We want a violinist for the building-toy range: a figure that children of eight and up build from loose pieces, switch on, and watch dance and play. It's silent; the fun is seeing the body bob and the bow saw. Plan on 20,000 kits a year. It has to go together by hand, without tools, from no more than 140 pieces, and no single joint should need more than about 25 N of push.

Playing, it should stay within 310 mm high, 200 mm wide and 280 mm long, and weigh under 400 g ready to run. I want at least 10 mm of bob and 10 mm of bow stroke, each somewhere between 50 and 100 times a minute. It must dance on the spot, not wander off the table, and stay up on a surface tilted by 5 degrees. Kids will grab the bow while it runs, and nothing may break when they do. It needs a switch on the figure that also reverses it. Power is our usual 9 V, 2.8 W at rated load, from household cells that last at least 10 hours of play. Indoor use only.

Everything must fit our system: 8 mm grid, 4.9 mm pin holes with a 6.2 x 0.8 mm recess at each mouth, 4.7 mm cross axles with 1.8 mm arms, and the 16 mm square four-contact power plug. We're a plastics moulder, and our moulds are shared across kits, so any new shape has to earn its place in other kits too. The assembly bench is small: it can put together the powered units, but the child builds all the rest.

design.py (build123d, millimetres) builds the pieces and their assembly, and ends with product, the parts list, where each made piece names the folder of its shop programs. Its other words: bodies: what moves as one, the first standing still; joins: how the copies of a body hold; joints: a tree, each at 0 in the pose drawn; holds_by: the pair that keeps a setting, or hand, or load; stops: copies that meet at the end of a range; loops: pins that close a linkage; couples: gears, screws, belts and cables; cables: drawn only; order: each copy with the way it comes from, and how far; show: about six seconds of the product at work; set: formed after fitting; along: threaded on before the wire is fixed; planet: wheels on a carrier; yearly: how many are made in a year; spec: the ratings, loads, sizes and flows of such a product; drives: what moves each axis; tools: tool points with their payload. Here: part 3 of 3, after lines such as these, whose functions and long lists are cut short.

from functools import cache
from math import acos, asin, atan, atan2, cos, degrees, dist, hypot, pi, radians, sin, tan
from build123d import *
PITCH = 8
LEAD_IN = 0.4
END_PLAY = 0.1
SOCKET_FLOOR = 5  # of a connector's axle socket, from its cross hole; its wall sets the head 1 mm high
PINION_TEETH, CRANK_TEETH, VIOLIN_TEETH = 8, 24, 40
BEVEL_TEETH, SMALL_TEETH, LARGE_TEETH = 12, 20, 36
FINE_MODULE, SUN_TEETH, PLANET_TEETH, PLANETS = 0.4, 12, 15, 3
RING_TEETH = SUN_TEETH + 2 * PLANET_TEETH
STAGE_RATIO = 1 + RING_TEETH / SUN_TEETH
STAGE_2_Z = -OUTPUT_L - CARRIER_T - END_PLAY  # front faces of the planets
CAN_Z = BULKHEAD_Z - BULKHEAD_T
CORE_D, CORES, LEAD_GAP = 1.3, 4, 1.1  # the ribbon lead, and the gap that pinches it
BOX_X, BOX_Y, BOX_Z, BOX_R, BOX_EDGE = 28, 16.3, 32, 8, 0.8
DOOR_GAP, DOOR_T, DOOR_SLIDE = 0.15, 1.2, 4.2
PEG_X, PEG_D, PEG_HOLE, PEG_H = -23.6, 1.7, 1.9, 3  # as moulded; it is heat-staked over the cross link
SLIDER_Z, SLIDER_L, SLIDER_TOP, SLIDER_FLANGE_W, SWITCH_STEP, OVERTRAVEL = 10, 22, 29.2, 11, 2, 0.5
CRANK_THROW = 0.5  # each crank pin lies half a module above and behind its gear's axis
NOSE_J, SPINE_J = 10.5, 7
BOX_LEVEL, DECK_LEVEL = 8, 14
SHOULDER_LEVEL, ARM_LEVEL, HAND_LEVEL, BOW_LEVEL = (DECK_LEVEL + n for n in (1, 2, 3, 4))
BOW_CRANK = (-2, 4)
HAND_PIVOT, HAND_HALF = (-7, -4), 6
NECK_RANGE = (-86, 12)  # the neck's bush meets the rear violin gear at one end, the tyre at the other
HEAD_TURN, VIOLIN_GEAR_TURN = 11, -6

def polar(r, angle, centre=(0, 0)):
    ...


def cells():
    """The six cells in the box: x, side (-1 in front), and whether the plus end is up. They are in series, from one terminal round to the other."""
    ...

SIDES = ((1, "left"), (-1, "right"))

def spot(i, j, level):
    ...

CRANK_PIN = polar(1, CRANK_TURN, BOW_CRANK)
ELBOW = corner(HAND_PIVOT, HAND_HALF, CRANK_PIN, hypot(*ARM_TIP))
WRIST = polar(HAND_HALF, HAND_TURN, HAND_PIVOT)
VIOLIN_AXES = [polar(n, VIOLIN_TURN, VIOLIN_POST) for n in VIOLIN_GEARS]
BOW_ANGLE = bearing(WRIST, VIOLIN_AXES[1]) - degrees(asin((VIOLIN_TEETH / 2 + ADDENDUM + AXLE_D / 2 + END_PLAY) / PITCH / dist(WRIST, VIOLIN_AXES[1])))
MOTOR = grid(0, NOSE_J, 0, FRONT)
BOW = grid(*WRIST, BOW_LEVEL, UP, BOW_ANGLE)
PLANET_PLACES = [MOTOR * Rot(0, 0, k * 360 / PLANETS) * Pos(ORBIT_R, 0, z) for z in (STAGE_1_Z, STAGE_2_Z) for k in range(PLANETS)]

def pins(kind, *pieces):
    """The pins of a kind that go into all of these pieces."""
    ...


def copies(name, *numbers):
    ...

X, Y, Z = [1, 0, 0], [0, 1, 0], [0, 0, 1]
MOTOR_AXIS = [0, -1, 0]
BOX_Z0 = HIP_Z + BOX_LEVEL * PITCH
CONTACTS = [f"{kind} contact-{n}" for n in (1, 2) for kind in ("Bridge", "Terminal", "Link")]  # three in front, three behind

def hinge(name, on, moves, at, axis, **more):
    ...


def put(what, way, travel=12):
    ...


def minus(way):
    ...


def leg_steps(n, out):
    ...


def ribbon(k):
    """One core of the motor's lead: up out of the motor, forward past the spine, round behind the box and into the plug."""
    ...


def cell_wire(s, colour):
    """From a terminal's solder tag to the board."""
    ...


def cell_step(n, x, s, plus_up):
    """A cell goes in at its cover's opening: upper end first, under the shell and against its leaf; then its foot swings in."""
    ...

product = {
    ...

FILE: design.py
    # The figure stands on its feet: the cranks carry the body round the crank pins
    "joints": [
        hinge("left crank pin", "left leg", "crank gear 1", spot(3.5, CRANK_THROW - 2, CRANK_THROW), X),
        hinge("left front hip crank", "crank gear 1", "torso", spot(2.5, -2, 0), minus(X)),
        hinge("left rear hip crank", "torso", "crank gear 2", spot(2.5, 2, 0), X),
        hinge("right front hip crank", "torso", "crank gear 3", spot(-2.5, -2, 0), X),
        hinge("right rear hip crank", "torso", "crank gear 4", spot(-2.5, 2, 0), X),
        hinge("right crank pin", "crank gear 3", "right leg", spot(-3.5, CRANK_THROW - 2, CRANK_THROW), X),
        hinge("motor", "torso", "drive shaft", spot(0, NOSE_J, 0), MOTOR_AXIS),
        hinge("sun carrier", "torso", "sun carrier", (MOTOR * Pos(0, 0, STAGE_2_Z)).position, MOTOR_AXIS),
        hinge("rotor", "torso", "rotor", (MOTOR * Pos(0, 0, CAN_Z)).position, MOTOR_AXIS),
        *(hinge(f"planet {n}", "sun carrier" if n <= PLANETS else "drive shaft", f"planet {n}", place.position, MOTOR_AXIS) for n, place in enumerate(PLANET_PLACES, 1)),
        hinge("hip axle", "torso", "hip shaft", spot(0, 0, 0), X),
        hinge("spine", "torso", "spine", spot(0, SPINE_J, 2), Z),
        hinge("bow crank", "torso", "bow crank", spot(*BOW_CRANK, DECK_LEVEL), Z),
        hinge("hand", "torso", "hand", spot(*HAND_PIVOT, HAND_LEVEL), Z),
        hinge("right elbow", "hand", "right arm", spot(*ELBOW, HAND_LEVEL), Z),
        hinge("bow wrist", "hand", "bow", spot(*WRIST, HAND_LEVEL), Z),
        hinge("neck", "torso", "head", spot(0, 0, ARM_LEVEL), Z, range=list(NECK_RANGE), holds_by=["Blue axle pin-5", "Blue beam-3"]),
        *(hinge(name, "torso", name, spot(*axis, HAND_LEVEL), Z, holds_by=[pin_name, "Violin beam-1"])
          for name, axis, pin_name in zip(("rear violin gear", "front violin gear"), VIOLIN_AXES, copies("Blue axle pin", 6, 7))),
        {"name": "switch", "type": "slide", "on": "torso", "moves": "slider", "at": [BOX_X, 0, BOX_Z0 + SLIDER_Z], "axis": Z, "range": [-SWITCH_STEP, SWITCH_STEP], "holds_by": ["Switch lever-1", "Switch body-1"]},
    ],
    "stops": [
        *({"joint": "switch", "at": s * SWITCH_STEP, "between": ["Switch lever-1", "Switch body-1"]} for s in (1, -1)),
        *({"joint": "neck", "at": end, "between": [piece, "Violin gear-1"]} for end, piece in zip(NECK_RANGE, ("Neck bush-1", "Tyre-1"))),
    ],
    "loops": [
        {"between": ["crank gear 2", "left leg"], "at": spot(3.5, CRANK_THROW + 2, CRANK_THROW), "axis": X},
        {"between": ["crank gear 4", "right leg"], "at": spot(-3.5, CRANK_THROW + 2, CRANK_THROW), "axis": X},
        {"between": ["right arm", "bow crank"], "at": spot(*CRANK_PIN, ARM_LEVEL), "axis": Z},
        # The wrist is free: the bow runs along the front gear's rim, and the peg keeps it there, so that it saws along its own length
        {"between": ["bow", "front violin gear"], "type": "slot", "at": spot(*VIOLIN_AXES[1], BOW_LEVEL), "axis": Z, "along": [*polar(1, BOW_ANGLE), 0]},
    ],
    "couples": [
        {"follows": "sun carrier", "drive": "motor", "ratio": STAGE_RATIO, "between": ["Sun carrier-1", f"Planet gear-{PLANETS + 1}"], "planet": True},
        {"follows": "rotor", "drive": "sun carrier", "ratio": STAGE_RATIO, "between": ["Motor pinion-1", "Planet gear-1"], "planet": True},
        *({"follows": f"planet {n}", "drive": "sun carrier" if n <= PLANETS else "motor", "ratio": -RING_TEETH / PLANET_TEETH, "between": [f"Planet gear-{n}", "Motor housing-1"], "planet": True}
          for n in range(1, 2 * PLANETS + 1)),
        {"follows": "hip axle", "drive": "motor", "ratio": BEVEL_TEETH / SMALL_TEETH, "between": ["Hip bevel gear-1", "Bevel pinion-1"]},
        *({"follows": f"{side} {end} hip crank", "drive": "hip axle", "ratio": -PINION_TEETH / CRANK_TEETH, "between": [f"Crank gear-{2 * n + k + 1}", f"Hip pinion-{n + 1}"]}
          for n, (_, side) in enumerate(SIDES) for k, end in enumerate(("front", "rear"))),
        {"follows": "spine", "drive": "motor", "ratio": BEVEL_TEETH / LARGE_TEETH, "between": ["Large bevel gear-1", "Bevel pinion-2"]},
        {"follows": "bow crank", "drive": "spine", "ratio": -SMALL_TEETH / LARGE_TEETH, "between": ["Large bevel gear-2", "Spine gear-1"]},
        {"follows": "rear violin gear", "drive": "front violin gear", "ratio": -1, "between": ["Violin gear-1", "Violin gear-2"]},
    ],
    "drives": [{"joint": "motor", "by": ["DC motor-1", "DC motor shaft-1"], "rated": 0.036, "peak": 0.11, "speed": 405 * 6, "brake": False}],
    "tools": [{"on": "Bow-1", "at": list((BOW * Pos(SOCKET_FLOOR + 12 * PITCH - 2 * END_PLAY, 0, 0)).position), "payload_kg": 0}],
    # One rail: 9 V from six AA cells, 0.12 A while it plays, 0.31 A at the rated torque and 0.85 A stalled.
    # Red and black wires take it from the terminals to the board,
    # through a 0.75 A resettable fuse to the socket's outer contacts and to the reversing switch, which is also the stop.
    # The switch feeds the lamp and the socket's inner contacts; the ribbon's inner cores end on the motor's tags, its outer ones blind.
    # There is no brake, encoder or sensor.
    "cables": [*(ribbon(k) for k in range(CORES)), cell_wire(-1, "red"), cell_wire(1, "black")],
    # The lead and the cell wires are soldered on at the can's and the board's steps
    "order": [
        {"group": "motor", "steps": [  # built up on its nose: each set of planets goes onto its carrier's pins in plain view
            {"put": ["Motor nose-1"]}, put("Output carrier-1", Y, 50), put(copies("Planet gear", 4, 5, 6), Y, 40), put("Sun carrier-1", Y, 40),
            put(copies("Planet gear", 1, 2, 3), Y, 40), put("Motor housing-1", Y, 45),
            {"group": "can", "steps": [{"put": ["DC motor-1", "DC motor shaft-1"]}, put("Motor pinion-1", minus(Y)), put("Capacitor-1", Y)]},
            put("@can", Y, 45), put("Motor cap-1", Y)]},
        {"put": ["@motor"]}, put(pins("Friction pin", "Motor nose-1"), minus(Y)), put("Frame-4", minus(Y)),
        {"group": "spine foot", "steps": [{"put": ["Axle joiner-1"]}, put("Short axle-1", minus(Z))]},
        put("Large bevel gear-1", X, 26), put("@spine foot", Z, 24),
        {"put": ["Bevel pinion-2"], "path": [[0, 0, -3], [14, 0, 0]]}, put("Drive axle-1", minus(Y), 70),
        put(pins("Friction pin", "Frame-1") + pins("Friction pin", "Frame-3", "Frame-4"), minus(Y)),
        {"group": "hip block", "steps": [{"put": ["Frame-1"]}, put(pins("Long pin", "Frame-2"), Z), put("Frame-2", Z, 20), put("Frame-3", Z)]},
        put("@hip block", minus(Y), 28),
        {"put": ["Bush-1"], "path": [[0, -17, 0], [0, 0, 18]]}, {"put": ["Bevel pinion-1"], "path": [[0, -9, 0], [0, 0, 20]]},
        {"group": "hip shaft", "steps": [{"put": ["Hip pinion-1"]}, put("Hip axle-1", minus(X))]},
        {"put": ["Hip bevel gear-1"], "path": [[0, -4, 0], [0, 0, 26]]}, put("@hip shaft", X, 52), put("Hip pinion-2", minus(X)),
        put(copies("Tan axle pin", 1, 2), X), put(copies("Tan axle pin", 3, 4), minus(X)), put(copies("Crank gear", 1, 2), X), put(copies("Crank gear", 3, 4), minus(X)),
        put(pins("Friction pin", "Blue beam-1") + pins("Friction pin", "Blue beam-2"), Z), put(copies("Blue beam", 1, 2), Z), put(pins("Long pin", "Box shell-1"), Z, 20),
        {"group": "battery box", "steps": [
            {"put": ["Cell holder-1"]}, put(CONTACTS[:3], minus(Y), 14), put(CONTACTS[3:], Y, 14), {"put": ["Cross link-1"], "path": [[0, 0, PEG_H + LEAD_IN], [0, 26, 0]]},
            {"group": "board", "steps": [{"put": ["Board-1"]}, put(["Switch body-1", "Switch lever-1"], X), put(["Lamp-1", "Fuse-1", "Socket-1"], X)]},
            put("@board", X), put(copies("Screw", 1, 2), X), put("Slider-1", X), put("Box shell-1", X, 70), put(copies("Screw", 3, 5), Z, 20), put(copies("Screw", 4, 6), minus(Z), 20),
            *(cell_step(n, *cell) for n, cell in enumerate(cells(), 1)),
            *({"put": [name], "path": [[-DOOR_SLIDE, 0, 0], [0, s * 20, 0]]} for name, s in (("Front cover-1", -1), ("Rear cover-1", 1)))]},
        put("@battery box", Z), put(pins("Friction pin", "Box shell-1", "Frame-5"), Y), put("Frame-5", Y),
        {"group": "spine bearing", "steps": [{"put": ["Cross block-1"]}, *(put(name, Y) for name in pins("Blue axle pin", "Frame-5"))]},
        {"put": ["@spine bearing"], "path": [[0, -10, 0], [0, 0, 10]]},
        put("Spine axle-1", Z, 90), put("Bush-2", Z, 20), put("Spine gear-1", Z),
        put(pins("Friction pin", "Deck beam-1", "Box shell-1") + pins("Friction pin", "Deck spacer-1") + pins("Friction pin", "Deck beam-1", "Frame-5"), Z),
        put(["Deck beam-1", "Deck spacer-1"], Z), put("Tan axle pin-5", Z), put("Large bevel gear-2", Z), put("Tan axle pin-7", Z),
        put(pins("Friction pin", "Deck beam-1", "Shoulder beam-1") + pins("Long pin", "Deck spacer-1"), Z), put("Shoulder beam-1", Z, 20),
        put([*pins("Friction pin", "Elbow bracket-1"), *pins("Friction pin", "Blue beam-3"), "Violin post-1", "Blue axle pin-3"], Z),
        put(["Elbow bracket-1", "Blue beam-3", "Arm-1", "Arm-2"], Z), put(["Smooth pin-5", "Tan axle pin-6", "Blue axle pin-4", "Blue axle pin-5"], Z),
        put(["Hand beam-1", "Violin beam-1", "Cross block-2"], Z), put([*copies("Blue axle pin", 6, 7, 8), "Wrist pin-1", "Short axle-2"], Z),
        put("Violin gear-1", Z), put("Violin gear-2", Z), put("Neck bush-1", Z, 20),
        {"group": "head", "steps": [{"put": ["Rim-1"]}, put("Tyre-1", [*polar(1, HEAD_TURN - 90), 0], 24), put("Head axle-1", [*polar(1, HEAD_TURN + 90), 0]), put("Head connector-1", [*polar(1, HEAD_TURN + 90), 0], 14)]},
        put("@head", Z), {"group": "bow", "steps": [{"put": ["Bow connector-1"]}, put("Bow-1", [*polar(1, BOW_ANGLE), 0])]}, put("@bow", Z),
        put(copies("Smooth pin", 1, 2), X), put(copies("Smooth pin", 3, 4), minus(X)),
        {"group": "left leg", "steps": leg_steps(1, X)}, put("@left leg", X), put("Foot beam-2", X),
        {"group": "right leg", "steps": leg_steps(2, minus(X))}, put("@right leg", minus(X)), put("Foot beam-4", minus(X)),
        put("Plug-1", X),
    ],
    "show": [{"move": {"switch": SWITCH_STEP}, "seconds": 0.4}, {"move": {"motor": 12000}, "seconds": 5.4, "steady": True}, {"move": {"switch": 0}, "seconds": 0.4}],
    "spec": {"grams": 355, "volts": 9, "watts": 2.8, "use": "toy, indoor"},  # the mass is an estimate, with cells
}
